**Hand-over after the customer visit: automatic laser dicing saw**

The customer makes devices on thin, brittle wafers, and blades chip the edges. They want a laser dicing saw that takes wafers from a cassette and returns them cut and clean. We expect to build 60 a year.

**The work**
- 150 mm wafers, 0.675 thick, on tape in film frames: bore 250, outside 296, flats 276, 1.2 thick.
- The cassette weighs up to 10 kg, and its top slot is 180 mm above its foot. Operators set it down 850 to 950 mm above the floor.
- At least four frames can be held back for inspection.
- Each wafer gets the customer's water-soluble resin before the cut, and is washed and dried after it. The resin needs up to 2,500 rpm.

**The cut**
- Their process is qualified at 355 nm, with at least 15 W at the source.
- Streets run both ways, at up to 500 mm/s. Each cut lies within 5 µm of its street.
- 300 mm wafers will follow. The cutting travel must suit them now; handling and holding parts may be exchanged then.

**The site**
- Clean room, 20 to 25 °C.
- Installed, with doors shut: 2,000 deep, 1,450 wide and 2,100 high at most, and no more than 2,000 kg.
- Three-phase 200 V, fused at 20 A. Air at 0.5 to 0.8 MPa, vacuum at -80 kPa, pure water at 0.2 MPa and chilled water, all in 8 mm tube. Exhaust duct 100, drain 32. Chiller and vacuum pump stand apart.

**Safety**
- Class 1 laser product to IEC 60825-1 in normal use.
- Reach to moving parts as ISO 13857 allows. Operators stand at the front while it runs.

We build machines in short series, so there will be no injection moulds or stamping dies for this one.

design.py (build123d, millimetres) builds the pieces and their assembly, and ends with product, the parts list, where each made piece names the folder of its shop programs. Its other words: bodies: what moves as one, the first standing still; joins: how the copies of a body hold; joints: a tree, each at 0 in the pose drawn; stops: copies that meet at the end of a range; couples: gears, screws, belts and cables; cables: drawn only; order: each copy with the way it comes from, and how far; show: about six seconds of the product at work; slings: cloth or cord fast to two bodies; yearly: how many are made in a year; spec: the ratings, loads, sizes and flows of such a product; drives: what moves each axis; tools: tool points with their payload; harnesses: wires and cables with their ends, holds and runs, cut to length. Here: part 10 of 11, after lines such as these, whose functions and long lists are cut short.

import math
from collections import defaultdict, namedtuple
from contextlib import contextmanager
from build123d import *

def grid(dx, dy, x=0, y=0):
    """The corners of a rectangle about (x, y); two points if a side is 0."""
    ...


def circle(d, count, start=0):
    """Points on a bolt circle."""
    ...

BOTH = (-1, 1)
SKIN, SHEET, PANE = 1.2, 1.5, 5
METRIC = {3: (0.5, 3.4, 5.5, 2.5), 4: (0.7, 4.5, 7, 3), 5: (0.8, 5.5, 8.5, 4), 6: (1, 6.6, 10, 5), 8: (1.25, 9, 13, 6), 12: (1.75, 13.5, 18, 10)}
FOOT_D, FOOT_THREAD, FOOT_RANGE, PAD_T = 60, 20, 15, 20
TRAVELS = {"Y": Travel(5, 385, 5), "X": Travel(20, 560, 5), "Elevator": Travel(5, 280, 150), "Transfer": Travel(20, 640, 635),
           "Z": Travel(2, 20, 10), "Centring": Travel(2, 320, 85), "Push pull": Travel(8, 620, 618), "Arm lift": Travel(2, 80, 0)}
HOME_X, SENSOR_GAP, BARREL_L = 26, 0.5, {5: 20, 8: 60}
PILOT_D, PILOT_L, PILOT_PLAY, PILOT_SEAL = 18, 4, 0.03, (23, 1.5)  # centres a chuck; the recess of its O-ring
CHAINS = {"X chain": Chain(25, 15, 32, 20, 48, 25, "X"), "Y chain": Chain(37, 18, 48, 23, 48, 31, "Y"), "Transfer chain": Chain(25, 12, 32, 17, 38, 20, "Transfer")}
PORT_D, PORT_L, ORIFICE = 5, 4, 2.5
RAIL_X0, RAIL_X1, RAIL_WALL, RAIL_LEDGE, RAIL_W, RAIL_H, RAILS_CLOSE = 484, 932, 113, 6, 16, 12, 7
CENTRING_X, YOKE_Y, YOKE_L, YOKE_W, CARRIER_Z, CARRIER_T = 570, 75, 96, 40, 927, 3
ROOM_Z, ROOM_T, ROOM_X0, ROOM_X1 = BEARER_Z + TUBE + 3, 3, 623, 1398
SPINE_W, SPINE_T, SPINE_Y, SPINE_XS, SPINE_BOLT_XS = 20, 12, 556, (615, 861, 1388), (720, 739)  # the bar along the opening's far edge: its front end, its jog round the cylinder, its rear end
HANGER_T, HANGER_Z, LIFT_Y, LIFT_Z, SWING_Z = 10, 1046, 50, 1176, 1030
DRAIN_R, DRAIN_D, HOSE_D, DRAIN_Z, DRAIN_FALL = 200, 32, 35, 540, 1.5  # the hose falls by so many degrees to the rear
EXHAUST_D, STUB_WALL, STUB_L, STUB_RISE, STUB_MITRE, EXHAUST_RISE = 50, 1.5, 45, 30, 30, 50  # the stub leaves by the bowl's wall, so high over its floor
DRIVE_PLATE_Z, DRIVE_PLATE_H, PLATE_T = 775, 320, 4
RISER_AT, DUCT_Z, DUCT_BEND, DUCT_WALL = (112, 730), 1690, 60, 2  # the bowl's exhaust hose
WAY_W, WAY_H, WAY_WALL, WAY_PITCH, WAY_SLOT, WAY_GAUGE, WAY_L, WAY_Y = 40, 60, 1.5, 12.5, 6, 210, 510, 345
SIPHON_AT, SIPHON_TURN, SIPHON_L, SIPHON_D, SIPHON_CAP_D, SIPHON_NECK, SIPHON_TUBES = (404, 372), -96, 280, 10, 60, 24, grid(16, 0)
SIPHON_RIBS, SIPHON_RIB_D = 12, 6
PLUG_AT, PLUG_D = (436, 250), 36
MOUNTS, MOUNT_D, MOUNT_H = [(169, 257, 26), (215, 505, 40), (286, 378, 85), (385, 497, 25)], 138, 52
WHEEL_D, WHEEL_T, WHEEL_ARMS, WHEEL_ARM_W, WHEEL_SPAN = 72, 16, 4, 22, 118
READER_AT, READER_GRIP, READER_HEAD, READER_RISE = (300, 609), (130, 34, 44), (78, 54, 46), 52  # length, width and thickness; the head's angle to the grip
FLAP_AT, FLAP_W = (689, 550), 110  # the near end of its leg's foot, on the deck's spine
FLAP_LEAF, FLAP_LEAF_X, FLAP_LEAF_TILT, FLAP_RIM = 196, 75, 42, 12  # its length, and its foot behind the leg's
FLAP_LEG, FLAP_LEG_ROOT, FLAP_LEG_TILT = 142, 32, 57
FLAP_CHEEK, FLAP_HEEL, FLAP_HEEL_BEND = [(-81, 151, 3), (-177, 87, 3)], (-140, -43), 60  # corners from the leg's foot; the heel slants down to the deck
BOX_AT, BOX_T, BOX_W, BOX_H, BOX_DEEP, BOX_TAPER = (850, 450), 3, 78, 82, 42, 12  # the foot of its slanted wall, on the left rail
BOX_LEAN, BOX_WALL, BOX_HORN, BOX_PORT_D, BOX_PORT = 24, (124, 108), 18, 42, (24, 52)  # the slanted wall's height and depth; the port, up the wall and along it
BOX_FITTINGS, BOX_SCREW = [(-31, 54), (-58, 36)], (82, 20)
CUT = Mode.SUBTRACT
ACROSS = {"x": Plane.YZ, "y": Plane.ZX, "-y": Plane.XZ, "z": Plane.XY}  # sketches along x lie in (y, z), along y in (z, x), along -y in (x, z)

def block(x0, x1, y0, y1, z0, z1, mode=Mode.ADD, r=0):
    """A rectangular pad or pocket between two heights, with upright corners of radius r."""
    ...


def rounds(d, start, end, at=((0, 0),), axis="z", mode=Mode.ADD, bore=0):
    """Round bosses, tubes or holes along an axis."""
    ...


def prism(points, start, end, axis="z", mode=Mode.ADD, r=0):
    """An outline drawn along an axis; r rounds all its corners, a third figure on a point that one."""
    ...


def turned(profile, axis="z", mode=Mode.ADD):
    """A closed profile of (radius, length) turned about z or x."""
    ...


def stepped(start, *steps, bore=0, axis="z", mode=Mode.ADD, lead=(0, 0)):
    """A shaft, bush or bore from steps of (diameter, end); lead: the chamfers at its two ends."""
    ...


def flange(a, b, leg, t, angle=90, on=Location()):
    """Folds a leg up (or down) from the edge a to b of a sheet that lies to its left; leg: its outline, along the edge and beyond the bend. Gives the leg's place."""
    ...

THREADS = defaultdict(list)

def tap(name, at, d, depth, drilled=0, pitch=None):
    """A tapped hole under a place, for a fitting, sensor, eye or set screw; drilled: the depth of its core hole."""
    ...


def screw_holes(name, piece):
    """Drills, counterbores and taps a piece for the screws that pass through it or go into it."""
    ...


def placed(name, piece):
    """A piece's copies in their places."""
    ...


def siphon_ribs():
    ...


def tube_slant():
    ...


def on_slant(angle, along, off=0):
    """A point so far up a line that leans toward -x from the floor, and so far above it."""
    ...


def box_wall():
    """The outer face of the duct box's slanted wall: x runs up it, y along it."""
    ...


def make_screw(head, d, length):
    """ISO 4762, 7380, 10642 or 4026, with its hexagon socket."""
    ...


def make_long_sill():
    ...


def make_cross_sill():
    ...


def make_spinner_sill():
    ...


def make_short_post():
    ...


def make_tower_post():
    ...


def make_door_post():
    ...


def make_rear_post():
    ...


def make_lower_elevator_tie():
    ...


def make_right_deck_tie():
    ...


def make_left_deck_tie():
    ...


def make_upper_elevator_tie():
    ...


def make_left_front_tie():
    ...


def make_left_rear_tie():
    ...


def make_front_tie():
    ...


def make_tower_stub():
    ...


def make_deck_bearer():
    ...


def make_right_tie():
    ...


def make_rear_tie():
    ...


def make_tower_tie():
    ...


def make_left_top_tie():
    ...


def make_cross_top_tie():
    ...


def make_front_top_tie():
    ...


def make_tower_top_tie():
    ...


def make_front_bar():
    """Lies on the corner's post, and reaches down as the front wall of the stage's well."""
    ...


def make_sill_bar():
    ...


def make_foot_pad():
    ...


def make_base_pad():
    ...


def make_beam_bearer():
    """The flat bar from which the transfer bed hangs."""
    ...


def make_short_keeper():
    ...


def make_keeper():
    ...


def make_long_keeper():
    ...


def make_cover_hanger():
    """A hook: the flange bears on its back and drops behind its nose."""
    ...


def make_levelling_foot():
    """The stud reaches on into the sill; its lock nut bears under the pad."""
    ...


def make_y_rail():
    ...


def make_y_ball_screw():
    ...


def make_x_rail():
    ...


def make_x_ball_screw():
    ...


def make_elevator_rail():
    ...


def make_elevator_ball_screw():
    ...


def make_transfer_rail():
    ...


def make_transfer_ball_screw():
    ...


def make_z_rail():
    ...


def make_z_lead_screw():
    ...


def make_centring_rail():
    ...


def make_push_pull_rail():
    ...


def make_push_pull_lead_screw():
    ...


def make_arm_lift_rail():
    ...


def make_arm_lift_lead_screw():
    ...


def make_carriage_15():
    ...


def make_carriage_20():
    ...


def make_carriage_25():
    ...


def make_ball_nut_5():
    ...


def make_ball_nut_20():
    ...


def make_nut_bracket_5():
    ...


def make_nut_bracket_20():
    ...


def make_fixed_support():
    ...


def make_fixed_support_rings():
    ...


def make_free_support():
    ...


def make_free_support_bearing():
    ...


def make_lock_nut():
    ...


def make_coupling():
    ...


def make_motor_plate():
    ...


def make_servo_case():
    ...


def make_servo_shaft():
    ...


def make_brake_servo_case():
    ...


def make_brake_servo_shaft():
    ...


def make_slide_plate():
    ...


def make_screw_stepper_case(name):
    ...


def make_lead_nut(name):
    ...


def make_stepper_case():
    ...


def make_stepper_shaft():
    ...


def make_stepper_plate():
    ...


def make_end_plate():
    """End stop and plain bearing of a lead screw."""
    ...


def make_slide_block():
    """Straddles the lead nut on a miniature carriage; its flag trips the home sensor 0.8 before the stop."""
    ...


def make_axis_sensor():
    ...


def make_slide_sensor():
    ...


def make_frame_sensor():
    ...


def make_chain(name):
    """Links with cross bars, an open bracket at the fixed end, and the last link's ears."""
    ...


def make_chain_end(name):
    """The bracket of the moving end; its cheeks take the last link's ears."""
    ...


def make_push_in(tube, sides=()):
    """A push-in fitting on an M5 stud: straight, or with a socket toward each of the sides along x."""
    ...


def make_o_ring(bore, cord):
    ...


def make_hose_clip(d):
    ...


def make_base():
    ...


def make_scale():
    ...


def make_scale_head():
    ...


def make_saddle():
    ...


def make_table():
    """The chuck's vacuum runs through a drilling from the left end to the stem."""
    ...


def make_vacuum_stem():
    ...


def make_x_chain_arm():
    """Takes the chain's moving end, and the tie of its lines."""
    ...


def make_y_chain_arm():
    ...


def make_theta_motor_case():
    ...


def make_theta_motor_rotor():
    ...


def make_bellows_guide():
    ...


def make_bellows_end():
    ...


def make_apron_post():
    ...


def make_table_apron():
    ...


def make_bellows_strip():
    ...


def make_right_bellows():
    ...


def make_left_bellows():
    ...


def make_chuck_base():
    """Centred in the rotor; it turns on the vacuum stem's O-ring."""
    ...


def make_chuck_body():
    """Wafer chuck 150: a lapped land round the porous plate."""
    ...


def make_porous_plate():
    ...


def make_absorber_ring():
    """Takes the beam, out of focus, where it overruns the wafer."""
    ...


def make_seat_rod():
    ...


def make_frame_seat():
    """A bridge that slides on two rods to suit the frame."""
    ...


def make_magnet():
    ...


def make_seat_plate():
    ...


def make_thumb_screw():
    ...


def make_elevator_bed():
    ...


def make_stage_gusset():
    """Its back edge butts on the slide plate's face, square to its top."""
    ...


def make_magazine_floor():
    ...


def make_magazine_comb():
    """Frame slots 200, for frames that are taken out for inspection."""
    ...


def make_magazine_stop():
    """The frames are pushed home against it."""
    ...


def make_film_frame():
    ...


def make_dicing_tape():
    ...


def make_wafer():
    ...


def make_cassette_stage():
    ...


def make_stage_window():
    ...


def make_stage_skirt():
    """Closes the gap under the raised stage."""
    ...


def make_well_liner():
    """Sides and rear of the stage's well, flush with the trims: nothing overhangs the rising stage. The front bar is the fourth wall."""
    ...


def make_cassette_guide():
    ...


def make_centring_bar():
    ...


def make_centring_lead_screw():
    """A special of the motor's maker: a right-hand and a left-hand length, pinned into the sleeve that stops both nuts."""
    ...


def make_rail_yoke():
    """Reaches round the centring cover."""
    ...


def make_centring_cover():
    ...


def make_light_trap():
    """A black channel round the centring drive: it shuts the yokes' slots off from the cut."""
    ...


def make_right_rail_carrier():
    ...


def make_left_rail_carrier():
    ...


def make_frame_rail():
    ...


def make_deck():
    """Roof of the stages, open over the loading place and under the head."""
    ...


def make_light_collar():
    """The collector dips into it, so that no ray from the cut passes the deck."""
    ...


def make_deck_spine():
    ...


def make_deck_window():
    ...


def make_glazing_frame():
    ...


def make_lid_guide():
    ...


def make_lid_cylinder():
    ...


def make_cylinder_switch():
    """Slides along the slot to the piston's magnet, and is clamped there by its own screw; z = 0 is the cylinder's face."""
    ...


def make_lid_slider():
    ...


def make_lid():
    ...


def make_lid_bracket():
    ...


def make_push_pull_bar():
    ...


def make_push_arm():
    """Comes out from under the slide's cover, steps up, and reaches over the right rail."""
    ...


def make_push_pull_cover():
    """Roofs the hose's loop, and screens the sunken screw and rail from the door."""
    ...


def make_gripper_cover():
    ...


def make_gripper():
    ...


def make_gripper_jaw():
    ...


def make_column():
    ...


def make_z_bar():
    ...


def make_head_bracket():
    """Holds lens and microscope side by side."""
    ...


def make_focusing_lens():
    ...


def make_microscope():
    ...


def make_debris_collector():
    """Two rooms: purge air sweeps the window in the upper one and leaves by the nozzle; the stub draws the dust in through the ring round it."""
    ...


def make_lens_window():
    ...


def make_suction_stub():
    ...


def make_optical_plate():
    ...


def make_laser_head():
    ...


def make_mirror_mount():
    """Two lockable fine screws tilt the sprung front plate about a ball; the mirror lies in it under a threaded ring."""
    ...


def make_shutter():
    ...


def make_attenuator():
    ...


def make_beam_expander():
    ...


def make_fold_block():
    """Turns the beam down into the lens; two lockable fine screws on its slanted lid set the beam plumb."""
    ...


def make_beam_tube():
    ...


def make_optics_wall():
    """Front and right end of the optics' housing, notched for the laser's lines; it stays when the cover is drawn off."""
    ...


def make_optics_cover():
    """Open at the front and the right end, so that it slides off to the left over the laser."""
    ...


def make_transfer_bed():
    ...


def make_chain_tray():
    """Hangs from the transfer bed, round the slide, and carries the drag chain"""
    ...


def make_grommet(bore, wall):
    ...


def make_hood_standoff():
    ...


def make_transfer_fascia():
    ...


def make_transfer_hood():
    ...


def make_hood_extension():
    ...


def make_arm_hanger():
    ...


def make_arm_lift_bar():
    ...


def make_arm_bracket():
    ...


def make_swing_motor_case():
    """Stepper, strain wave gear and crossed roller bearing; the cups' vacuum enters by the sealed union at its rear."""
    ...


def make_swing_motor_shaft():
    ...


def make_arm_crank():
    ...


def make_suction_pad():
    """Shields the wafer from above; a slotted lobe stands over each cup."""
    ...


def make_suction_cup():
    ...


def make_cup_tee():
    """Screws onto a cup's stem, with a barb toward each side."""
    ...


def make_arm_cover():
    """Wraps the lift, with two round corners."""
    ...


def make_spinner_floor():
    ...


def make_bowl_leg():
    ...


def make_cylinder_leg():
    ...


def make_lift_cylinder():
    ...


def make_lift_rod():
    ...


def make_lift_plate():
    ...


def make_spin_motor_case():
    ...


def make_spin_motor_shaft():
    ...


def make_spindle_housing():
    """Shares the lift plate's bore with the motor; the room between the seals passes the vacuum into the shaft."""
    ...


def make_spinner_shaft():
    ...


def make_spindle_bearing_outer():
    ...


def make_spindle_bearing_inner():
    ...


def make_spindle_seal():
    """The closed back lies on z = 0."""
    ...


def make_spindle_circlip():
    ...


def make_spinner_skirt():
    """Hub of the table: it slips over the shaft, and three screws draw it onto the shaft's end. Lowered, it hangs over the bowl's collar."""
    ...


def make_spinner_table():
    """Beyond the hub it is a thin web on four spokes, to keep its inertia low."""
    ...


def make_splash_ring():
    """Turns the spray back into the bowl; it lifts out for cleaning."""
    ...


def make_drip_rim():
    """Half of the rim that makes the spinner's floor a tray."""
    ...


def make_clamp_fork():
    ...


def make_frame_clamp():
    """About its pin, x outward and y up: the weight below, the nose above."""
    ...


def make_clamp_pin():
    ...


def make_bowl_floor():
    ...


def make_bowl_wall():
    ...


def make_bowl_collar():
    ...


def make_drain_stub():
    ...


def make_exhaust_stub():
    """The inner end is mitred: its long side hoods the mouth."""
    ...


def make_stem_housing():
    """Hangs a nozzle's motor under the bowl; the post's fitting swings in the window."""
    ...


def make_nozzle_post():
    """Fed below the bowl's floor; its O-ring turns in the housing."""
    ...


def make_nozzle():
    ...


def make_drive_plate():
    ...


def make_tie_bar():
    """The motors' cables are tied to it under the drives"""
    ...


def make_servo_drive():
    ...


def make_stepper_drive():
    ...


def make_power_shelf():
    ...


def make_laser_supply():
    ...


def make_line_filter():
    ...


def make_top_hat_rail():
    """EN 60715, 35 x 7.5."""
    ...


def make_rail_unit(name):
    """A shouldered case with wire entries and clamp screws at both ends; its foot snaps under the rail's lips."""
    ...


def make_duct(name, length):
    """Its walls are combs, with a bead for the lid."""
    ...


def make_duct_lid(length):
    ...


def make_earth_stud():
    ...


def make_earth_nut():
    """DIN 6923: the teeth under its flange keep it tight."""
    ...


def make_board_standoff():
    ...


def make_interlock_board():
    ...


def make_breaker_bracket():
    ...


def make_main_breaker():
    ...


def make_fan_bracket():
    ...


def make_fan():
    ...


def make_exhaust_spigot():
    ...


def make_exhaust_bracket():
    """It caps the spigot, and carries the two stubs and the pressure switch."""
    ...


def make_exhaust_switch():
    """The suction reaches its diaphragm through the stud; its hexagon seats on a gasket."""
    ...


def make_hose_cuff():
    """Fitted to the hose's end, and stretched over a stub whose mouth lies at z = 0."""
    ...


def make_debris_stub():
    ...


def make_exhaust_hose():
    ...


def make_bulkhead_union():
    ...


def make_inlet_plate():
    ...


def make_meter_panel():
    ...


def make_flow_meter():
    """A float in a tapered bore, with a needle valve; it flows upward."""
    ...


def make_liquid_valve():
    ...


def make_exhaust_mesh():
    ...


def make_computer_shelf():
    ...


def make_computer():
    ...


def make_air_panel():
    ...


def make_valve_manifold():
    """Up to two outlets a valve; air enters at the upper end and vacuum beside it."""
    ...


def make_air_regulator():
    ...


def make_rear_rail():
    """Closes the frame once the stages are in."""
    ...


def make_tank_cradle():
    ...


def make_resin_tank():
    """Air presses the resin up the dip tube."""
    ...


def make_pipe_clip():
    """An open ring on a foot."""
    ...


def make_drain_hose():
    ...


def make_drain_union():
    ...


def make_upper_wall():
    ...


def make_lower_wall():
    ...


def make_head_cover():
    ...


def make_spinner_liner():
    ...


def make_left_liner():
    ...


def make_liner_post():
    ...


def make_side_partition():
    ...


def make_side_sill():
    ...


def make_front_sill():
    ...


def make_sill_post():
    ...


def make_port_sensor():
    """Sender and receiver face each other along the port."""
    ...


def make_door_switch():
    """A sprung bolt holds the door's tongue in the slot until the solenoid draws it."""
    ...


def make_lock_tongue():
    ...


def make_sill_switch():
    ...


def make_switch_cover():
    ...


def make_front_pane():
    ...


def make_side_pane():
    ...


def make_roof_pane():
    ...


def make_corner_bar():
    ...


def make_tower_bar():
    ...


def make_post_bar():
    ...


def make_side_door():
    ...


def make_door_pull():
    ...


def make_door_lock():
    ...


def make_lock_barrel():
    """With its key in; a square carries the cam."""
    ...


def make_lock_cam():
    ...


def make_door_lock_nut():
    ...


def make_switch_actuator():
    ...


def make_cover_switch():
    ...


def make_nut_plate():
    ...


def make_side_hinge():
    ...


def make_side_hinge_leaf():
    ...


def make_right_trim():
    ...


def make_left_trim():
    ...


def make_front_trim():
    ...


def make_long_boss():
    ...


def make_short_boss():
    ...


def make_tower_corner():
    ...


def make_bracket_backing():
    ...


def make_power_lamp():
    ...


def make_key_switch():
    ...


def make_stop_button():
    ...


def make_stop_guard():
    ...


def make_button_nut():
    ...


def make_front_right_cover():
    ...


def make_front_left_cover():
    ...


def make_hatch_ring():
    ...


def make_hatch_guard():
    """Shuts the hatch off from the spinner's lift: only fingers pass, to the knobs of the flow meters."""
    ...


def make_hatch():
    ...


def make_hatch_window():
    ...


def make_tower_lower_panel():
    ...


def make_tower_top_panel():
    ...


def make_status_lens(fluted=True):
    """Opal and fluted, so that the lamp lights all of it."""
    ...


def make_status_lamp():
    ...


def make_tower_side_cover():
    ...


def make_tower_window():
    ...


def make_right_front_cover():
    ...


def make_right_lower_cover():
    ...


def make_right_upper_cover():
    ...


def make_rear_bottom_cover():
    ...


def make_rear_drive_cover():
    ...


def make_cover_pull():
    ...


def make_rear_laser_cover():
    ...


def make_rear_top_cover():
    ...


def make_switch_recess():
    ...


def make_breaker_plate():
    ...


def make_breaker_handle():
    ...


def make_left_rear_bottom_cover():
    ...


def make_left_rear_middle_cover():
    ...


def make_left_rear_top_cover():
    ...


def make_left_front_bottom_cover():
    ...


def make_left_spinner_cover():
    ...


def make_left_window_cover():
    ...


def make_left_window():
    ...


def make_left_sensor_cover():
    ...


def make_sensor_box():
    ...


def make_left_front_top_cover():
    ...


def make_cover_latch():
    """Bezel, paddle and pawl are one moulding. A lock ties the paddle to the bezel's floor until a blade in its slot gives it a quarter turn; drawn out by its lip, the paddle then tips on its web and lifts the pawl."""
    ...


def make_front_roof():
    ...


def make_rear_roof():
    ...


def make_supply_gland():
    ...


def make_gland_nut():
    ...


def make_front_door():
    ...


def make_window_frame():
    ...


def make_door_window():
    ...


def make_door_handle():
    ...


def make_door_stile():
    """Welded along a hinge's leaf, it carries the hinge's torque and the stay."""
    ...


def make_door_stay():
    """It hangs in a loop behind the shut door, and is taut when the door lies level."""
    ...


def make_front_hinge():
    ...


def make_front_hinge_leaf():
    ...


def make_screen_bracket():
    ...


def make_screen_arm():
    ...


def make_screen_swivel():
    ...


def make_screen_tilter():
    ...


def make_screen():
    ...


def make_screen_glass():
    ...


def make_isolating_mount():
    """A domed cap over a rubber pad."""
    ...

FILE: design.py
def make_mount_wheel():
    """Turned to level the machine; the foot's spindle stands in its socket."""
    with BuildPart() as mount_wheel:
        with BuildSketch(Plane.XY.offset(MOUNT_H)) as star:
            Circle(WHEEL_D / 2)
            with PolarLocations(WHEEL_SPAN / 4, WHEEL_ARMS):
                Rectangle(WHEEL_SPAN / 2, WHEEL_ARM_W)
            fillet(star.vertices(), 3)
        extrude(amount=WHEEL_T)
        chamfer(mount_wheel.edges().group_by(Axis.Z)[-1], 1.5)
        rounds(WHEEL_D - 16, MOUNT_H, MOUNT_H + WHEEL_T + 2)
        stepped(MOUNT_H + 8, (FOOT_THREAD + 1, MOUNT_H + WHEEL_T + 2), mode=CUT, lead=(0, 2))
    return mount_wheel.part


def make_resin_siphon():
    """The bottle's plug in its ribbed ring nut, with the outlet."""
    with BuildPart() as resin_siphon:
        stepped(-40, (22, -22), (SIPHON_CAP_D - 4, 0), (40, SIPHON_NECK), axis="x")
        rounds(SIPHON_RIB_D, -22, 0, siphon_ribs(), "x")
        rounds(12, 0, 34, [(-32, 0)])
        rounds(6, 0, 34, [(-32, 0)], mode=CUT)
        with BuildSketch(Plane(tube_slant() * ACROSS["x"].location)) as bores:
            with Locations(*SIPHON_TUBES):
                Circle(SIPHON_D / 2)
        extrude(bores.sketch, amount=SIPHON_L, mode=CUT)
    return resin_siphon.part


def make_dip_tubes():
    """Suction and return, joined by a web."""
    with BuildPart() as dip_tubes:
        block(SIPHON_NECK + 2, SIPHON_NECK + 30, -4, 4, -1, 1)
        rounds(SIPHON_D, 0, SIPHON_L, SIPHON_TUBES, "x", bore=SIPHON_D - 3)
    return dip_tubes.part


def make_code_reader():
    """A pistol grip on its back, with the trigger up and the window toward the front."""
    (length, wide, thick), (reach, across, deep) = READER_GRIP, READER_HEAD
    with BuildPart() as head:
        block(-reach, 0, -across / 2, across / 2, 0, deep)
        fillet(head.edges(), 11)
        with BuildSketch(Plane.YZ.offset(-reach)):
            with Locations((0, deep / 2)):
                RectangleRounded(across - 16, deep - 18, 5)
        extrude(amount=6, mode=CUT)
    with BuildPart() as code_reader:
        block(-8, length, -wide / 2, wide / 2, 0, thick)
        fillet(code_reader.edges(), 9)
        block(34, 58, -7, 7, thick - 1, thick + 6, r=5)
        with Locations(Pos(-4, 0, 2) * Rot(0, READER_RISE, 0)):
            add(head.part)
    return code_reader.part


def make_cord_plug():
    """NEMA 5-15P: two blades 12.7 apart and the earth pin; the cord enters at z = 0."""
    with BuildPart() as cord_plug:
        block(-12, 12, -10, 14, 16, 42, r=7)
        turned([(0, 0), (5, 0), (8, 16), (0, 16)])
        for x, _ in grid(12.7, 0):
            block(x - 0.75, x + 0.75, -6.3, 0, 42, 58)
        rounds(4.7, 42, 61, [(0, 8.7)])
    return cord_plug.part


def make_flap():
    with BuildPart() as flap:
        length, half, rim = FLAP_LEAF / 2, FLAP_W / 2 - 2 * SHEET, FLAP_RIM - 2 * SHEET
        block(-length, length, -half, half, 0, SHEET)
        for side in BOTH:
            flange((side * length, side * half), (-side * length, side * half), [(FLAP_LEAF, rim, 4), (0, rim, 4)], SHEET)
        rounds(METRIC[3][1], 0, SHEET, grid(0, 24, 12 - length) + [(10, 0)], mode=CUT)
    return flap.part


def make_flap_cheek():
    """The flap's side, with its leg folded one way and its heel the other."""
    with BuildPart() as flap_cheek:
        a, b = (on_slant(FLAP_LEG_TILT, along, -SHEET) for along in (FLAP_LEG_ROOT, FLAP_LEG))
        heel, root, wide = [(x, a[1]) for x in FLAP_HEEL], FLAP_LEG - FLAP_LEG_ROOT, FLAP_W - 3 * SHEET
        prism([a, b, on_slant(FLAP_LEG_TILT, FLAP_LEG + 2, -SHEET), on_slant(FLAP_LEG_TILT, FLAP_LEG + 2, 22), *FLAP_CHEEK, heel[0]], 0, SHEET)
        leg = flange(a, b, [(root, wide), (-FLAP_LEG_ROOT, wide), (-FLAP_LEG_ROOT, 4), (0, 4)], SHEET)
        start, rim = FLAP_RIM - FLAP_LEG_ROOT - 4, FLAP_RIM - 2 * SHEET
        flange((start, -wide), (root, -wide), [(root - start, rim, 3), (0, rim, 3)], SHEET, on=leg)
        bend = math.radians(FLAP_HEEL_BEND)
        reach = (a[1] + SPINE_T - 2 * SHEET * math.sin(bend)) / math.cos(bend)
        flange(*heel, [(FLAP_HEEL[1] - FLAP_HEEL[0], reach, 3), (0, reach, 3)], SHEET, -FLAP_HEEL_BEND)
        screw_holes("Flap cheek", flap_cheek)
    return flap_cheek.part


def make_duct_box():
    """Face, roof, side and the slanted wall with the duct's port."""
    with BuildPart() as duct_box:
        (high, deep), lean = BOX_WALL, math.radians(BOX_LEAN)
        a, b = (on_slant(90 + BOX_LEAN, BOX_T + 1 + along) for along in (0, high))
        neck, shoulder, toe = (BOX_H * math.tan(lean) - BOX_HORN, BOX_H), (BOX_TAPER - BOX_W, BOX_H), (-BOX_W, 0)
        prism([toe, (0, 0), b, (b[0] - BOX_HORN, b[1], 2), neck, shoulder], 0, BOX_T)
        drop = CARRIER_Z + CARRIER_T + RAIL_H - ROOM_Z - SPINE_T
        heel = (2 * BOX_T * math.sin(lean) - drop) / math.cos(lean) - BOX_T - 1
        flange(a, b, [(high, 12, 4), (28, deep, 4), (heel, deep), (heel, deep - SPINE_W), (0, 12)], BOX_T)
        roof, side = ((neck[0] - 8, BOX_H), (shoulder[0] + 1, BOX_H)), (shoulder, (toe[0] + BOX_TAPER / 20, BOX_H / 20))
        flange(*roof, [(math.dist(*roof), BOX_DEEP, 3), (BOX_DEEP, BOX_DEEP, 3)], BOX_T)  # mitred, to clear the brake's punch
        flange(*side, [(math.dist(*side), BOX_DEEP, 3), (0, BOX_DEEP, 3)], BOX_T)
        with Locations(box_wall() * Pos(*BOX_PORT)):
            Cylinder(BOX_PORT_D / 2, 2 * BOX_T, mode=CUT)
        for p in BOX_FITTINGS:
            tap("Duct box", Pos(*p) * Rot(0, 180, 0), PORT_D, BOX_T)
        screw_holes("Duct box", duct_box)
    return duct_box.part


def make_supply_plug():
    with BuildPart() as supply_plug:
        stepped(0, (26, 20), (PLUG_D, 80), axis="x", lead=(1, 1))
        for x in range(48, 76, 8):
            rounds(PLUG_D + 2, x, x + 2, axis="x", mode=CUT, bore=PLUG_D - 3)
        rounds(PLUG_D - 8, 66, 80, axis="x", mode=CUT)
        rounds(3.5, 66, 78, circle(15, 4), "x")
    return supply_plug.part


if __name__ == "__main__":
    assembly = Compound(children=[
        *placed("Long sill", make_long_sill()),  # Long sill
        *placed("Cross sill", make_cross_sill()),  # Cross sill
        *placed("Spinner sill", make_spinner_sill()),  # Spinner sill
        *placed("Short post", make_short_post()),  # Short post
        *placed("Tower post", make_tower_post()),  # Tower post
        *placed("Door post", make_door_post()),  # Door post
        *placed("Rear post", make_rear_post()),  # Rear post
        *placed("Lower elevator tie", make_lower_elevator_tie()),  # Lower elevator tie
        *placed("Right deck tie", make_right_deck_tie()),  # Right deck tie
        *placed("Left deck tie", make_left_deck_tie()),  # Left deck tie
        *placed("Upper elevator tie", make_upper_elevator_tie()),  # Upper elevator tie
        *placed("Left front tie", make_left_front_tie()),  # Left front tie
        *placed("Left rear tie", make_left_rear_tie()),  # Left rear tie
        *placed("Front tie", make_front_tie()),  # Front tie
        *placed("Tower stub", make_tower_stub()),  # Tower stub
        *placed("Deck bearer", make_deck_bearer()),  # Deck bearer
        *placed("Right tie", make_right_tie()),  # Right tie
        *placed("Rear tie", make_rear_tie()),  # Rear tie
        *placed("Tower tie", make_tower_tie()),  # Tower tie
        *placed("Left top tie", make_left_top_tie()),  # Left top tie
        *placed("Cross top tie", make_cross_top_tie()),  # Cross top tie
        *placed("Front top tie", make_front_top_tie()),  # Front top tie
        *placed("Tower top tie", make_tower_top_tie()),  # Tower top tie
        *placed("Front bar", make_front_bar()),  # Front bar
        *placed("Sill bar", make_sill_bar()),  # Sill bar
        *placed("Foot pad", make_foot_pad()),  # Foot pad
        *placed("Base pad", make_base_pad()),  # Base pad
        *placed("Beam bearer", make_beam_bearer()),  # Beam bearer
        *placed("Short keeper", make_short_keeper()),  # Short keeper
        *placed("Keeper", make_keeper()),  # Keeper
        *placed("Long keeper", make_long_keeper()),  # Long keeper
        *placed("Cover hanger", make_cover_hanger()),  # Cover hanger
        *placed("Levelling foot", make_levelling_foot()),  # Levelling foot
        *placed("Y rail", make_y_rail()),  # Y rail
        *placed("Y ball screw", make_y_ball_screw()),  # Y ball screw
        *placed("X rail", make_x_rail()),  # X rail
        *placed("X ball screw", make_x_ball_screw()),  # X ball screw
        *placed("Elevator rail", make_elevator_rail()),  # Elevator rail
        *placed("Elevator ball screw", make_elevator_ball_screw()),  # Elevator ball screw
        *placed("Transfer rail", make_transfer_rail()),  # Transfer rail
        *placed("Transfer ball screw", make_transfer_ball_screw()),  # Transfer ball screw
        *placed("Z rail", make_z_rail()),  # Z rail
        *placed("Z lead screw", make_z_lead_screw()),  # Z lead screw
        *placed("Centring rail", make_centring_rail()),  # Centring rail
        *placed("Push pull rail", make_push_pull_rail()),  # Push pull rail
        *placed("Push pull lead screw", make_push_pull_lead_screw()),  # Push pull lead screw
        *placed("Arm lift rail", make_arm_lift_rail()),  # Arm lift rail
        *placed("Arm lift lead screw", make_arm_lift_lead_screw()),  # Arm lift lead screw
        *placed("Carriage 15", make_carriage_15()),  # Carriage 15
        *placed("Carriage 20", make_carriage_20()),  # Carriage 20
        *placed("Carriage 25", make_carriage_25()),  # Carriage 25
        *placed("Ball nut 5", make_ball_nut_5()),  # Ball nut 5
        *placed("Ball nut 20", make_ball_nut_20()),  # Ball nut 20
        *placed("Nut bracket 5", make_nut_bracket_5()),  # Nut bracket 5
        *placed("Nut bracket 20", make_nut_bracket_20()),  # Nut bracket 20
        *placed("Fixed support", make_fixed_support()),  # Fixed support
        *placed("Fixed support rings", make_fixed_support_rings()),  # Fixed support rings
        *placed("Free support", make_free_support()),  # Free support
        *placed("Free support bearing", make_free_support_bearing()),  # Free support bearing
        *placed("Lock nut", make_lock_nut()),  # Lock nut
        *placed("Coupling", make_coupling()),  # Coupling
        *placed("Motor plate", make_motor_plate()),  # Motor plate
        *placed("Servo case", make_servo_case()),  # Servo case
        *placed("Servo shaft", make_servo_shaft()),  # Servo shaft
        *placed("Brake servo case", make_brake_servo_case()),  # Brake servo case
        *placed("Brake servo shaft", make_brake_servo_shaft()),  # Brake servo shaft
        *placed("Slide plate", make_slide_plate()),  # Slide plate
        *placed("Screw stepper case", make_screw_stepper_case("Screw stepper case")),  # Screw stepper case
        *placed("Twin stepper case", make_screw_stepper_case("Twin stepper case")),  # Twin stepper case
        *placed("Lead nut", make_lead_nut("Lead nut")),  # Lead nut
        *placed("Twin nut", make_lead_nut("Twin nut")),  # Twin nut
        *placed("Stepper case", make_stepper_case()),  # Stepper case
        *placed("Stepper shaft", make_stepper_shaft()),  # Stepper shaft
        *placed("Stepper plate", make_stepper_plate()),  # Stepper plate
        *placed("End plate", make_end_plate()),  # End plate
        *placed("Slide block", make_slide_block()),  # Slide block
        *placed("Axis sensor", make_axis_sensor()),  # Axis sensor
        *placed("Slide sensor", make_slide_sensor()),  # Slide sensor
        *placed("Frame sensor", make_frame_sensor()),  # Frame sensor
        *placed("X chain", make_chain("X chain")),  # X chain
        *placed("X chain end", make_chain_end("X chain")),  # X chain end
        *placed("Y chain", make_chain("Y chain")),  # Y chain
        *placed("Y chain end", make_chain_end("Y chain")),  # Y chain end
        *placed("Fitting 6", make_push_in(6)),  # Fitting 6
        *placed("Fitting 4", make_push_in(4)),  # Fitting 4
        *placed("Elbow 6", make_push_in(6, [1])),  # Elbow 6
        *placed("Elbow 4", make_push_in(4, [1])),  # Elbow 4
        *placed("Tee 4", make_push_in(4, BOTH)),  # Tee 4
        *placed("Stem O-ring", make_o_ring(9, 1.5)),  # Stem O-ring
        *placed("Post O-ring", make_o_ring(16, 2)),  # Post O-ring
        *placed("Chuck O-ring", make_o_ring(PILOT_D, 2)),  # Chuck O-ring
        *placed("Drain clip", make_hose_clip(HOSE_D)),  # Drain clip
        *placed("Exhaust clip", make_hose_clip(EXHAUST_D + 2 * DUCT_WALL)),  # Exhaust clip
        *placed("Base", make_base()),  # Base
        *placed("Scale", make_scale()),  # Scale
        *placed("Scale head", make_scale_head()),  # Scale head
        *placed("Saddle", make_saddle()),  # Saddle
        *placed("Table", make_table()),  # Table
        *placed("Vacuum stem", make_vacuum_stem()),  # Vacuum stem
        *placed("X chain arm", make_x_chain_arm()),  # X chain arm
        *placed("Y chain arm", make_y_chain_arm()),  # Y chain arm
        *placed("Theta motor case", make_theta_motor_case()),  # Theta motor case
        *placed("Theta motor rotor", make_theta_motor_rotor()),  # Theta motor rotor
        *placed("Bellows guide", make_bellows_guide()),  # Bellows guide
        *placed("Bellows end", make_bellows_end()),  # Bellows end
        *placed("Apron post", make_apron_post()),  # Apron post
        *placed("Table apron", make_table_apron()),  # Table apron
        *placed("Bellows strip", make_bellows_strip()),  # Bellows strip
        *placed("Right bellows", make_right_bellows()),  # Right bellows
        *placed("Left bellows", make_left_bellows()),  # Left bellows
        *placed("Chuck base", make_chuck_base()),  # Chuck base
        *placed("Chuck body", make_chuck_body()),  # Chuck body
        *placed("Porous plate", make_porous_plate()),  # Porous plate
        *placed("Absorber ring", make_absorber_ring()),  # Absorber ring
        *placed("Seat rod", make_seat_rod()),  # Seat rod
        *placed("Frame seat", make_frame_seat()),  # Frame seat
        *placed("Magnet", make_magnet()),  # Magnet
        *placed("Seat plate", make_seat_plate()),  # Seat plate
        *placed("Thumb screw", make_thumb_screw()),  # Thumb screw
        *placed("Elevator bed", make_elevator_bed()),  # Elevator bed
        *placed("Stage gusset", make_stage_gusset()),  # Stage gusset
        *placed("Magazine floor", make_magazine_floor()),  # Magazine floor
        *placed("Magazine comb", make_magazine_comb()),  # Magazine comb
        *placed("Magazine stop", make_magazine_stop()),  # Magazine stop
        *placed("Film frame", make_film_frame()),  # Film frame
        *placed("Dicing tape", make_dicing_tape()),  # Dicing tape
        *placed("Wafer", make_wafer()),  # Wafer
        *placed("Cassette stage", make_cassette_stage()),  # Cassette stage
        *placed("Stage window", make_stage_window()),  # Stage window
        *placed("Stage skirt", make_stage_skirt()),  # Stage skirt
        *placed("Well liner", make_well_liner()),  # Well liner
        *placed("Cassette guide", make_cassette_guide()),  # Cassette guide
        *placed("Centring bar", make_centring_bar()),  # Centring bar
        *placed("Centring lead screw", make_centring_lead_screw()),  # Centring lead screw
        *placed("Rail yoke", make_rail_yoke()),  # Rail yoke
        *placed("Centring cover", make_centring_cover()),  # Centring cover
        *placed("Light trap", make_light_trap()),  # Light trap
        *placed("Right rail carrier", make_right_rail_carrier()),  # Right rail carrier
        *placed("Left rail carrier", make_left_rail_carrier()),  # Left rail carrier
        *placed("Frame rail", make_frame_rail()),  # Frame rail
        *placed("Deck", make_deck()),  # Deck
        *placed("Deck spine", make_deck_spine()),  # Deck spine
        *placed("Light collar", make_light_collar()),  # Light collar
        *placed("Deck window", make_deck_window()),  # Deck window
        *placed("Glazing frame", make_glazing_frame()),  # Glazing frame
        *placed("Lid guide", make_lid_guide()),  # Lid guide
        *placed("Lid cylinder", make_lid_cylinder()),  # Lid cylinder
        *placed("Lid slider", make_lid_slider()),  # Lid slider
        *placed("Cylinder switch", make_cylinder_switch()),  # Cylinder switch
        *placed("Lid", make_lid()),  # Lid
        *placed("Lid bracket", make_lid_bracket()),  # Lid bracket
        *placed("Push pull bar", make_push_pull_bar()),  # Push pull bar
        *placed("Push arm", make_push_arm()),  # Push arm
        *placed("Push pull cover", make_push_pull_cover()),  # Push pull cover
        *placed("Gripper cover", make_gripper_cover()),  # Gripper cover
        *placed("Gripper", make_gripper()),  # Gripper
        *placed("Gripper jaw", make_gripper_jaw()),  # Gripper jaw
        *placed("Column", make_column()),  # Column
        *placed("Z bar", make_z_bar()),  # Z bar
        *placed("Head bracket", make_head_bracket()),  # Head bracket
        *placed("Focusing lens", make_focusing_lens()),  # Focusing lens
        *placed("Microscope", make_microscope()),  # Microscope
        *placed("Debris collector", make_debris_collector()),  # Debris collector
        *placed("Lens window", make_lens_window()),  # Lens window
        *placed("Suction stub", make_suction_stub()),  # Suction stub
        *placed("Hose cuff", make_hose_cuff()),  # Hose cuff
        *placed("Optical plate", make_optical_plate()),  # Optical plate
        *placed("Laser head", make_laser_head()),  # Laser head
        *placed("Mirror mount", make_mirror_mount()),  # Mirror mount
        *placed("Shutter", make_shutter()),  # Shutter
        *placed("Attenuator", make_attenuator()),  # Attenuator
        *placed("Beam expander", make_beam_expander()),  # Beam expander
        *placed("Fold block", make_fold_block()),  # Fold block
        *placed("Beam tube", make_beam_tube()),  # Beam tube
        *placed("Optics wall", make_optics_wall()),  # Optics wall
        *placed("Optics cover", make_optics_cover()),  # Optics cover
        *placed("Transfer bed", make_transfer_bed()),  # Transfer bed
        *placed("Chain tray", make_chain_tray()),  # Chain tray
        *placed("Transfer chain", make_chain("Transfer chain")),  # Transfer chain
        *placed("Transfer chain end", make_chain_end("Transfer chain")),  # Transfer chain end
        *placed("Arm grommet", make_grommet(11, HANGER_T)),  # Arm grommet
        *placed("Hood standoff", make_hood_standoff()),  # Hood standoff
        *placed("Transfer fascia", make_transfer_fascia()),  # Transfer fascia
        *placed("Transfer hood", make_transfer_hood()),  # Transfer hood
        *placed("Hood extension", make_hood_extension()),  # Hood extension
        *placed("Arm hanger", make_arm_hanger()),  # Arm hanger
        *placed("Arm lift bar", make_arm_lift_bar()),  # Arm lift bar
        *placed("Arm bracket", make_arm_bracket()),  # Arm bracket
        *placed("Swing motor case", make_swing_motor_case()),  # Swing motor case
        *placed("Swing motor shaft", make_swing_motor_shaft()),  # Swing motor shaft
        *placed("Arm crank", make_arm_crank()),  # Arm crank
        *placed("Suction pad", make_suction_pad()),  # Suction pad
        *placed("Suction cup", make_suction_cup()),  # Suction cup
        *placed("Cup tee", make_cup_tee()),  # Cup tee
        *placed("Arm cover", make_arm_cover()),  # Arm cover
        *placed("Spinner floor", make_spinner_floor()),  # Spinner floor
        *placed("Drip rim", make_drip_rim()),  # Drip rim
        *placed("Bowl leg", make_bowl_leg()),  # Bowl leg
        *placed("Cylinder leg", make_cylinder_leg()),  # Cylinder leg
        *placed("Lift cylinder", make_lift_cylinder()),  # Lift cylinder
        *placed("Lift rod", make_lift_rod()),  # Lift rod
        *placed("Lift plate", make_lift_plate()),  # Lift plate
        *placed("Spin motor case", make_spin_motor_case()),  # Spin motor case
        *placed("Spin motor shaft", make_spin_motor_shaft()),  # Spin motor shaft
        *placed("Spindle housing", make_spindle_housing()),  # Spindle housing
        *placed("Spinner shaft", make_spinner_shaft()),  # Spinner shaft
        *placed("Spindle bearing outer", make_spindle_bearing_outer()),  # Spindle bearing outer
        *placed("Spindle bearing inner", make_spindle_bearing_inner()),  # Spindle bearing inner
        *placed("Spindle seal", make_spindle_seal()),  # Spindle seal
        *placed("Spindle circlip", make_spindle_circlip()),  # Spindle circlip
        *placed("Spinner skirt", make_spinner_skirt()),  # Spinner skirt
        *placed("Spinner table", make_spinner_table()),  # Spinner table
        *placed("Clamp fork", make_clamp_fork()),  # Clamp fork
        *placed("Frame clamp", make_frame_clamp()),  # Frame clamp
        *placed("Clamp pin", make_clamp_pin()),  # Clamp pin
        *placed("Bowl floor", make_bowl_floor()),  # Bowl floor
        *placed("Bowl wall", make_bowl_wall()),  # Bowl wall
        *placed("Splash ring", make_splash_ring()),  # Splash ring
        *placed("Bowl collar", make_bowl_collar()),  # Bowl collar
        *placed("Drain stub", make_drain_stub()),  # Drain stub
        *placed("Exhaust stub", make_exhaust_stub()),  # Exhaust stub
        *placed("Stem housing", make_stem_housing()),  # Stem housing
        *placed("Nozzle post", make_nozzle_post()),  # Nozzle post
        *placed("Nozzle", make_nozzle()),  # Nozzle
        *placed("Drive plate", make_drive_plate()),  # Drive plate
        *placed("Tie bar", make_tie_bar()),  # Tie bar
        *placed("Servo drive", make_servo_drive()),  # Servo drive
        *placed("Stepper drive", make_stepper_drive()),  # Stepper drive
        *placed("Power shelf", make_power_shelf()),  # Power shelf
        *placed("Shelf grommet", make_grommet(15, PLATE_T)),  # Shelf grommet
        *placed("Laser supply", make_laser_supply()),  # Laser supply
        *placed("Line filter", make_line_filter()),  # Line filter
        *placed("Top-hat rail", make_top_hat_rail()),  # Top-hat rail
        *placed("Contactor", make_rail_unit("Contactor")),  # Contactor
        *placed("Drive breaker", make_rail_unit("Drive breaker")),  # Drive breaker
        *placed("Two-pole breaker", make_rail_unit("Two-pole breaker")),  # Two-pole breaker
        *placed("Mains terminals", make_rail_unit("Mains terminals")),  # Mains terminals
        *placed("Power supply", make_rail_unit("Power supply")),  # Power supply
        *placed("Circuit protector", make_rail_unit("Circuit protector")),  # Circuit protector
        *placed("Safety relay", make_rail_unit("Safety relay")),  # Safety relay
        *placed("Long duct", make_duct("Long duct", WAY_L)),  # Long duct
        *placed("Cross duct", make_duct("Cross duct", WAY_GAUGE - WAY_W)),  # Cross duct
        *placed("Long duct lid", make_duct_lid(WAY_L)),  # Long duct lid
        *placed("Cross duct lid", make_duct_lid(WAY_GAUGE - WAY_W)),  # Cross duct lid
        *placed("Earth stud", make_earth_stud()),  # Earth stud
        *placed("Earth nut", make_earth_nut()),  # Earth nut
        *placed("Board standoff", make_board_standoff()),  # Board standoff
        *placed("Interlock board", make_interlock_board()),  # Interlock board
        *placed("Breaker bracket", make_breaker_bracket()),  # Breaker bracket
        *placed("Main breaker", make_main_breaker()),  # Main breaker
        *placed("Fan bracket", make_fan_bracket()),  # Fan bracket
        *placed("Fan", make_fan()),  # Fan
        *placed("Exhaust spigot", make_exhaust_spigot()),  # Exhaust spigot
        *placed("Exhaust bracket", make_exhaust_bracket()),  # Exhaust bracket
        *placed("Exhaust switch", make_exhaust_switch()),  # Exhaust switch
        *placed("Debris stub", make_debris_stub()),  # Debris stub
        *placed("Exhaust hose", make_exhaust_hose()),  # Exhaust hose
        *placed("Bulkhead union", make_bulkhead_union()),  # Bulkhead union
        *placed("Inlet plate", make_inlet_plate()),  # Inlet plate
        *placed("Meter panel", make_meter_panel()),  # Meter panel
        *placed("Flow meter", make_flow_meter()),  # Flow meter
        *placed("Liquid valve", make_liquid_valve()),  # Liquid valve
        *placed("Exhaust mesh", make_exhaust_mesh()),  # Exhaust mesh
        *placed("Computer shelf", make_computer_shelf()),  # Computer shelf
        *placed("Computer", make_computer()),  # Computer
        *placed("Air panel", make_air_panel()),  # Air panel
        *placed("Valve manifold", make_valve_manifold()),  # Valve manifold
        *placed("Air regulator", make_air_regulator()),  # Air regulator
        *placed("Rear rail", make_rear_rail()),  # Rear rail
        *placed("Tank cradle", make_tank_cradle()),  # Tank cradle
        *placed("Resin tank", make_resin_tank()),  # Resin tank
        *placed("Drain hose", make_drain_hose()),  # Drain hose
        *placed("Pipe clip", make_pipe_clip()),  # Pipe clip
        *placed("Drain union", make_drain_union()),  # Drain union
        *placed("Upper wall", make_upper_wall()),  # Upper wall
        *placed("Lower wall", make_lower_wall()),  # Lower wall
        *placed("Wall grommet", make_grommet(14, SHEET)),  # Wall grommet
        *placed("Head cover", make_head_cover()),  # Head cover
        *placed("Spinner liner", make_spinner_liner()),  # Spinner liner
        *placed("Left liner", make_left_liner()),  # Left liner
        *placed("Liner post", make_liner_post()),  # Liner post
        *placed("Side partition", make_side_partition()),  # Side partition
        *placed("Side sill", make_side_sill()),  # Side sill
        *placed("Front sill", make_front_sill()),  # Front sill
        *placed("Sill post", make_sill_post()),  # Sill post
        *placed("Port sensor", make_port_sensor()),  # Port sensor

        *placed("Door switch", make_door_switch()),  # Door switch
        *placed("Lock tongue", make_lock_tongue()),  # Lock tongue
        *placed("Sill switch", make_sill_switch()),  # Sill switch
        *placed("Switch cover", make_switch_cover()),  # Switch cover
        *placed("Front pane", make_front_pane()),  # Front pane
        *placed("Side pane", make_side_pane()),  # Side pane
        *placed("Roof pane", make_roof_pane()),  # Roof pane
        *placed("Corner bar", make_corner_bar()),  # Corner bar
        *placed("Tower bar", make_tower_bar()),  # Tower bar
        *placed("Post bar", make_post_bar()),  # Post bar
        *placed("Side door", make_side_door()),  # Side door
        *placed("Door pull", make_door_pull()),  # Door pull
        *placed("Door lock", make_door_lock()),  # Door lock
        *placed("Lock barrel", make_lock_barrel()),  # Lock barrel
        *placed("Lock cam", make_lock_cam()),  # Lock cam
        *placed("Door lock nut", make_door_lock_nut()),  # Door lock nut
        *placed("Switch actuator", make_switch_actuator()),  # Switch actuator
        *placed("Cover switch", make_cover_switch()),  # Cover switch
        *placed("Side hinge", make_side_hinge()),  # Side hinge
        *placed("Nut plate", make_nut_plate()),  # Nut plate
        *placed("Side hinge leaf", make_side_hinge_leaf()),  # Side hinge leaf
        *placed("Right trim", make_right_trim()),  # Right trim
        *placed("Left trim", make_left_trim()),  # Left trim
        *placed("Front trim", make_front_trim()),  # Front trim
        *placed("Long boss", make_long_boss()),  # Long boss
        *placed("Short boss", make_short_boss()),  # Short boss
        *placed("Tower corner", make_tower_corner()),  # Tower corner
        *placed("Bracket backing", make_bracket_backing()),  # Bracket backing
        *placed("Power lamp", make_power_lamp()),  # Power lamp
        *placed("Key switch", make_key_switch()),  # Key switch
        *placed("Stop button", make_stop_button()),  # Stop button
        *placed("Stop guard", make_stop_guard()),  # Stop guard
        *placed("Button nut", make_button_nut()),  # Button nut
        *placed("Front right cover", make_front_right_cover()),  # Front right cover
        *placed("Front left cover", make_front_left_cover()),  # Front left cover
        *placed("Hatch ring", make_hatch_ring()),  # Hatch ring
        *placed("Hatch guard", make_hatch_guard()),  # Hatch guard
        *placed("Hatch", make_hatch()),  # Hatch
        *placed("Hatch window", make_hatch_window()),  # Hatch window
        *placed("Tower lower panel", make_tower_lower_panel()),  # Tower lower panel
        *placed("Tower top panel", make_tower_top_panel()),  # Tower top panel
        *placed("Status lens", make_status_lens()),  # Status lens
        *placed("Status lamp", make_status_lamp()),  # Status lamp
        *placed("Tower side cover", make_tower_side_cover()),  # Tower side cover
        *placed("Tower window", make_tower_window()),  # Tower window
        *placed("Right front cover", make_right_front_cover()),  # Right front cover
        *placed("Right lower cover", make_right_lower_cover()),  # Right lower cover
        *placed("Right upper cover", make_right_upper_cover()),  # Right upper cover
        *placed("Rear bottom cover", make_rear_bottom_cover()),  # Rear bottom cover
        *placed("Rear drive cover", make_rear_drive_cover()),  # Rear drive cover
        *placed("Cover pull", make_cover_pull()),  # Cover pull
        *placed("Rear laser cover", make_rear_laser_cover()),  # Rear laser cover
        *placed("Rear top cover", make_rear_top_cover()),  # Rear top cover
        *placed("Switch recess", make_switch_recess()),  # Switch recess
        *placed("Breaker plate", make_breaker_plate()),  # Breaker plate
        *placed("Breaker handle", make_breaker_handle()),  # Breaker handle
        *placed("Left rear bottom cover", make_left_rear_bottom_cover()),  # Left rear bottom cover
        *placed("Left rear middle cover", make_left_rear_middle_cover()),  # Left rear middle cover
        *placed("Left rear top cover", make_left_rear_top_cover()),  # Left rear top cover
        *placed("Left front bottom cover", make_left_front_bottom_cover()),  # Left front bottom cover
        *placed("Left spinner cover", make_left_spinner_cover()),  # Left spinner cover
        *placed("Left window cover", make_left_window_cover()),  # Left window cover
        *placed("Left window", make_left_window()),  # Left window
        *placed("Left sensor cover", make_left_sensor_cover()),  # Left sensor cover
        *placed("Sensor box", make_sensor_box()),  # Sensor box
        *placed("Left front top cover", make_left_front_top_cover()),  # Left front top cover
        *placed("Cover latch", make_cover_latch()),  # Cover latch
        *placed("Front roof", make_front_roof()),  # Front roof
        *placed("Rear roof", make_rear_roof()),  # Rear roof
        *placed("Supply gland", make_supply_gland()),  # Supply gland
        *placed("Gland nut", make_gland_nut()),  # Gland nut
        *placed("Front door", make_front_door()),  # Front door
        *placed("Window frame", make_window_frame()),  # Window frame
        *placed("Door window", make_door_window()),  # Door window
        *placed("Door handle", make_door_handle()),  # Door handle
        *placed("Front hinge", make_front_hinge()),  # Front hinge
        *placed("Door stile", make_door_stile()),  # Door stile
        *placed("Door stay", make_door_stay()),  # Door stay
        *placed("Front hinge leaf", make_front_hinge_leaf()),  # Front hinge leaf
        *placed("Screen bracket", make_screen_bracket()),  # Screen bracket
        *placed("Screen arm", make_screen_arm()),  # Screen arm
        *placed("Screen swivel", make_screen_swivel()),  # Screen swivel
        *placed("Screen tilter", make_screen_tilter()),  # Screen tilter
        *placed("Screen", make_screen()),  # Screen
        *placed("Screen glass", make_screen_glass()),  # Screen glass
        *placed("Isolating mount", make_isolating_mount()),  # Isolating mount
        *placed("Mount wheel", make_mount_wheel()),  # Mount wheel
        *placed("Resin siphon", make_resin_siphon()),  # Resin siphon
        *placed("Dip tubes", make_dip_tubes()),  # Dip tubes
        *placed("Supply plug", make_supply_plug()),  # Supply plug
        *placed("Code reader", make_code_reader()),  # Code reader
        *placed("Cord plug", make_cord_plug()),  # Cord plug
        *placed("Flap", make_flap()),  # Flap
        *placed("Flap cheek", make_flap_cheek()),  # Flap cheek
        *placed("Duct box", make_duct_box()),  # Duct box
        *placed("Button screw M3x6", make_screw("Button", 3, 6)),  # Button screw M3x6
        *placed("Button screw M4x6", make_screw("Button", 4, 6)),  # Button screw M4x6
        *placed("Button screw M4x8", make_screw("Button", 4, 8)),  # Button screw M4x8
        *placed("Button screw M4x12", make_screw("Button", 4, 12)),  # Button screw M4x12
        *placed("Cap screw M3x10", make_screw("Cap", 3, 10)),  # Cap screw M3x10
        *placed("Cap screw M3x12", make_screw("Cap", 3, 12)),  # Cap screw M3x12
        *placed("Cap screw M4x8", make_screw("Cap", 4, 8)),  # Cap screw M4x8
        *placed("Cap screw M4x12", make_screw("Cap", 4, 12)),  # Cap screw M4x12
        *placed("Cap screw M4x30", make_screw("Cap", 4, 30)),  # Cap screw M4x30
        *placed("Cap screw M5x12", make_screw("Cap", 5, 12)),  # Cap screw M5x12
        *placed("Cap screw M5x16", make_screw("Cap", 5, 16)),  # Cap screw M5x16
        *placed("Cap screw M5x20", make_screw("Cap", 5, 20)),  # Cap screw M5x20
        *placed("Cap screw M6x20", make_screw("Cap", 6, 20)),  # Cap screw M6x20
        *placed("Cap screw M6x25", make_screw("Cap", 6, 25)),  # Cap screw M6x25
        *placed("Cap screw M6x50", make_screw("Cap", 6, 50)),  # Cap screw M6x50
        *placed("Cap screw M12x50", make_screw("Cap", 12, 50)),  # Cap screw M12x50
        *placed("Countersunk screw M3x8", make_screw("Countersunk", 3, 8)),  # Countersunk screw M3x8
        *placed("Countersunk screw M6x20", make_screw("Countersunk", 6, 20)),  # Countersunk screw M6x20
        *placed("Set screw M4x8", make_screw("Set", 4, 8)),  # Set screw M4x8
    ])


# ---- The product ---------------------------------------------------------------------------------------------------

FRAME_STEEL = ("mild steel S235", "#8e9092 paint")
COVER_STEEL = ("steel DC01", "#d2d2cc paint")
GALVANISED = ("galvanised steel DX51D", "zinc steel")
STAINLESS = ("stainless steel 304", "brushed stainless steel")
WET_STAINLESS = ("stainless steel 316", "stainless steel")
SHAFT_STAINLESS = ("stainless steel 420", "stainless steel")
IRON = ("cast iron GJL-300", "#3d4147 paint")
ALUMINIUM = ("aluminium 6061-T6", "aluminium")
GREY_ANODISED = ("aluminium 6061-T6", "#77787a anodised aluminium")
BLACK_ANODISED = ("aluminium 6061-T6", "#1f2129 anodised aluminium")
BLACK_SHEET = ("aluminium 5052-H32", "#1f2129 anodised aluminium")
ACETAL = ("acetal (POM)", "black plastic")
ALUMINA = ("ceramic Al2O3", "#dcd8d2 plastic")  # the porous grade
TINTED = ("acrylic", "#232d16 clear")
DARK_PANE = ("acrylic", "#5b5048 plastic")
OPAL = ("acrylic", "#e6dccb plastic")
NATURAL_ACETAL = ("acetal (POM)", "#d9d7d0 plastic")
DARK_STAINLESS = ("stainless steel 304", "#8f8782 stainless steel")
SCREEN_ARM = "monitor arm with three friction pivots, VESA 75"
SERVO = "AC servo motor with plain shaft, flange 60, 200 V 400 W, 3000 rpm"
SPIN_MOTOR = "high-inertia AC servo motor with plain shaft 14, flange 90, 200 V 750 W, 3000 rpm, rotor 5.2 kg cm2"
THETA_MOTOR = "torque motor 150 x 100 with foot flange, 10 N m, 500 rpm, hole 35"
STEPPER = "stepper motor NEMA 17 x 40, 0.4 N m, 24 V"
SWING_MOTOR = "rotary actuator 42 x 62: stepper motor 24 V, strain wave gear 50:1, 3.5 N m, output flange 30 on a crossed roller bearing for 8 N m, sealed rotary union M5"
CAM_LOCK = "quarter-turn cam lock 16 with key and detent"
SCREW_STEPPER = "stepper motor NEMA 17 x 40 with lead screw 8 and nut, 0.4 N m, 24 V"
TWIN_STEPPER = "stepper motor NEMA 17 x 40, 0.4 N m, 24 V, built to drawing with a right- and left-hand lead screw Tr8 x 2, a stop sleeve 14 x 108 and a nut of each hand"
WAY_COVER = "bellows way cover of coated cloth 365 x 50, 16 folds, 60 to 680 long"
SIPHON = "bottle cap 60 with two dip tubes and elbow fitting"


def made(name, stock, **words):
    return {"folder": name.lower().replace(" ", "_"), "material": stock[0], "finish": stock[1], **words}


def bought(name, finish, grams, **words):
    return {"bought": name, "finish": finish, "grams": grams, **words}


def guide(size, grams, tapped=None):
    name = f"profile rail and carriage {'miniature ' * (size == 15)}{size}, standard"
    return bought(name, "ground steel", round(grams), material="bearing steel", **({"threads": THREADS[tapped]} if tapped else {}))


def thread(d, pitch, start, end, axis="z", male=False):
    ends = [[v * (axis == "x"), 0, v * (axis == "z")] for v in (start, end)]
    return {"male": male, "d": d, "pitch": pitch, "from": ends[0], "to": ends[1]}


def push_in(kind, tube, grams, metal="brass"):
    return bought(f"push-in {kind} M5, {tube} mm tube, 10 bar, {metal}", "nickel", grams, material=metal, threads=[thread(PORT_D, 0.8, 0, -PORT_L, male=True)])


def drag_chain(name, grams, **words):
    c = CHAINS[name]
    return bought(f"drag chain {c.clear_h} x {c.clear_w} inside, R {c.radius}, travel {TRAVELS[c.axis].stroke}", "black plastic", grams, material="pa6 glass filled", **words)


def sensor(name, d, pitch, grams):
    return bought(f"{name}, PNP 24 V", "nickel", grams, threads=[thread(d, pitch, 0, BARREL_L[d] - 5, male=True)])
